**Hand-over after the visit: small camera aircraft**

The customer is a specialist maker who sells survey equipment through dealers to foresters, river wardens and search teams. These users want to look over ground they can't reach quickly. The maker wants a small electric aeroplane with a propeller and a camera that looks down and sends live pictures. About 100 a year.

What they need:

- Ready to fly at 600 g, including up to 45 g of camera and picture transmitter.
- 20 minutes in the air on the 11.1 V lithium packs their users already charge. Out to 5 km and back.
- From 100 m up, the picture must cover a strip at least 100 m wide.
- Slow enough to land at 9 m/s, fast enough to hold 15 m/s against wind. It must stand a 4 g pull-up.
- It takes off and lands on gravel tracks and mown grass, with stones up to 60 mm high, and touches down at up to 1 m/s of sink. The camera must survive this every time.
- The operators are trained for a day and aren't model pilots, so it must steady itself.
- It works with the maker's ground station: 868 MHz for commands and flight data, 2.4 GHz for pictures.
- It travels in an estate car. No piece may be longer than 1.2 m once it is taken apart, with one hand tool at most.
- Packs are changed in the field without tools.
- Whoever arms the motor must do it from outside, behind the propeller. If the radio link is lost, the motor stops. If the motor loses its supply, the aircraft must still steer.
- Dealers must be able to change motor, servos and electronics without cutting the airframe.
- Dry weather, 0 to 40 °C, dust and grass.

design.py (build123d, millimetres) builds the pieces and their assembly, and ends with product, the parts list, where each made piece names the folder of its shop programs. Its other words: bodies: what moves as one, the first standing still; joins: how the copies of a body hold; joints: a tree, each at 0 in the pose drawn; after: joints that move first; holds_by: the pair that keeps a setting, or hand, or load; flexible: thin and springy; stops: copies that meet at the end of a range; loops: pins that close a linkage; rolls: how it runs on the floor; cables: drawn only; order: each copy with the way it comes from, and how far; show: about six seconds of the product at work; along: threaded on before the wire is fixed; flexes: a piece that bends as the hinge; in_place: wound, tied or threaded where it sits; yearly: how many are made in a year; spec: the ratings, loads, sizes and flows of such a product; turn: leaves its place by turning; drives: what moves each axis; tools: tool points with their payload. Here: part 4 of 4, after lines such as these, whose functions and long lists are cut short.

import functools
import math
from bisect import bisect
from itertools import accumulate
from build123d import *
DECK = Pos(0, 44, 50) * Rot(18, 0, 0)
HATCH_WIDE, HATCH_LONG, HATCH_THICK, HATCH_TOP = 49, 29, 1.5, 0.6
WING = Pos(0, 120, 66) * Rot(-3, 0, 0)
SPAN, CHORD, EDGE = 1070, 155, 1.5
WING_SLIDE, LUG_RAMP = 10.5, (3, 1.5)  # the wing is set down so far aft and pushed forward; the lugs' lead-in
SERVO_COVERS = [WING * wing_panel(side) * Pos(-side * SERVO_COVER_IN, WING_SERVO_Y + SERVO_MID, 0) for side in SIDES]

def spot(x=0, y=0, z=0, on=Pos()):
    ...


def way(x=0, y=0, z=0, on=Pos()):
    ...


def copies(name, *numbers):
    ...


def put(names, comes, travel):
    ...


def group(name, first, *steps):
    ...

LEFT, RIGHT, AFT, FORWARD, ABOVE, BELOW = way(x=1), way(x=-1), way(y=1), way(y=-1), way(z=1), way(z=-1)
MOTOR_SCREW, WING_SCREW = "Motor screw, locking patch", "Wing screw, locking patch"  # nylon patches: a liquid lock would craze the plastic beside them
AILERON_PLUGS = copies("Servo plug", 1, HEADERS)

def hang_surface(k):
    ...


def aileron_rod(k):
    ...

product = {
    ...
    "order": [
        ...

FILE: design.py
        {"put": ["@battery"], "path": [way(z=3), way(y=7.5), way(z=20), way(z=70, on=DECK)]},
        put("Strap flap-1", ABOVE, 70),
        group("connector", "Power socket-1", put("Power plug-1", AFT, 8)),
        put("@connector", ABOVE, 70), put("Balance plug-1", ABOVE, 70),
        group("cover", "Canopy-1", put("Hatch-1", way(z=1, on=DECK), 15), put("Latch knob-1", way(z=1, on=DECK), 15),
              *[put(piece, way(z=-1, on=DECK), 10) for piece in ("Friction ring-1", "Latch tongue-1", "Tongue washer-1", "Tapping screw-5")]),
        {"put": ["@cover"], "turn": {"at": spot(z=HATCH_TOP, on=DECK), "axis": LEFT, "angle": 10}, "path": [way(y=10, z=2, on=DECK), way(z=30, on=DECK)]},
        put("Hinge tape-1", way(z=1, on=DECK), 5),
        # The servos' leads are laid in the open ribs before the skin closes them
        group("wing", "Wing-1", put("Spar-1", way(z=-1, on=WING), 20), put(copies("Servo block", 1, 2, 3, 4), way(z=-1, on=WING), 20), *[put([f"Servo case-{n}", f"Servo output-{n}"], way(z=-1, on=WING), 25) for n in (3, 4)],
              put("Wing skin-1", way(z=-1, on=WING), 25), put("Wing tongue-1", way(z=-1, on=WING), 10),
              *[step for k, cover in enumerate(SERVO_COVERS) for step in (
                  put(f"Servo cover-{k + 1}", way(z=-1, on=cover), 10), put(copies("Tapping screw", 2 * k + 8, 2 * k + 9), way(z=-1, on=cover), 12))],
              put(copies("Wing bush", 1, 2), way(z=1, on=WING), 18), *[step for k in (2, 3) for step in (*hang_surface(k), *aileron_rod(k))]),
        put(AILERON_PLUGS, ABOVE, 90),
        {"put": ["@wing"], "path": [way(y=WING_SLIDE, on=WING), way(z=60, on=WING)]},
        put(copies(WING_SCREW, 1, 2), way(z=1, on=WING), 25),
        put("Fuse-1", RIGHT, 20),  # last of all, it arms the motor
    ],
    "show": [
        {"move": {"left aileron servo": 36, "right aileron servo": 36, "rudder servo": 29, "elevator servo": 17}, "seconds": 0.7},
        {"move": {"left aileron servo": -36, "right aileron servo": -36, "rudder servo": -29, "elevator servo": -17}, "seconds": 1},
        {"move": {"left aileron servo": 0, "right aileron servo": 0, "rudder servo": 0, "elevator servo": 0, "propeller": 540}, "seconds": 1},
        {"move": {"propeller": 2520, "roll": 120, "rudder servo": 15}, "seconds": 1.6, "steady": True},
        {"move": {"propeller": 6120, "roll": 450, "rudder servo": 0, "elevator servo": -13}, "seconds": 1.7, "steady": True},
    ],
    "spec": {"grams": 600, "volts": 11.1, "watts": 30, "run_hours": 0.33, "size": [SPAN, None, None], "use": "aircraft, outdoor", "rpm": 9000},  # watts: the mean draw in flight
}
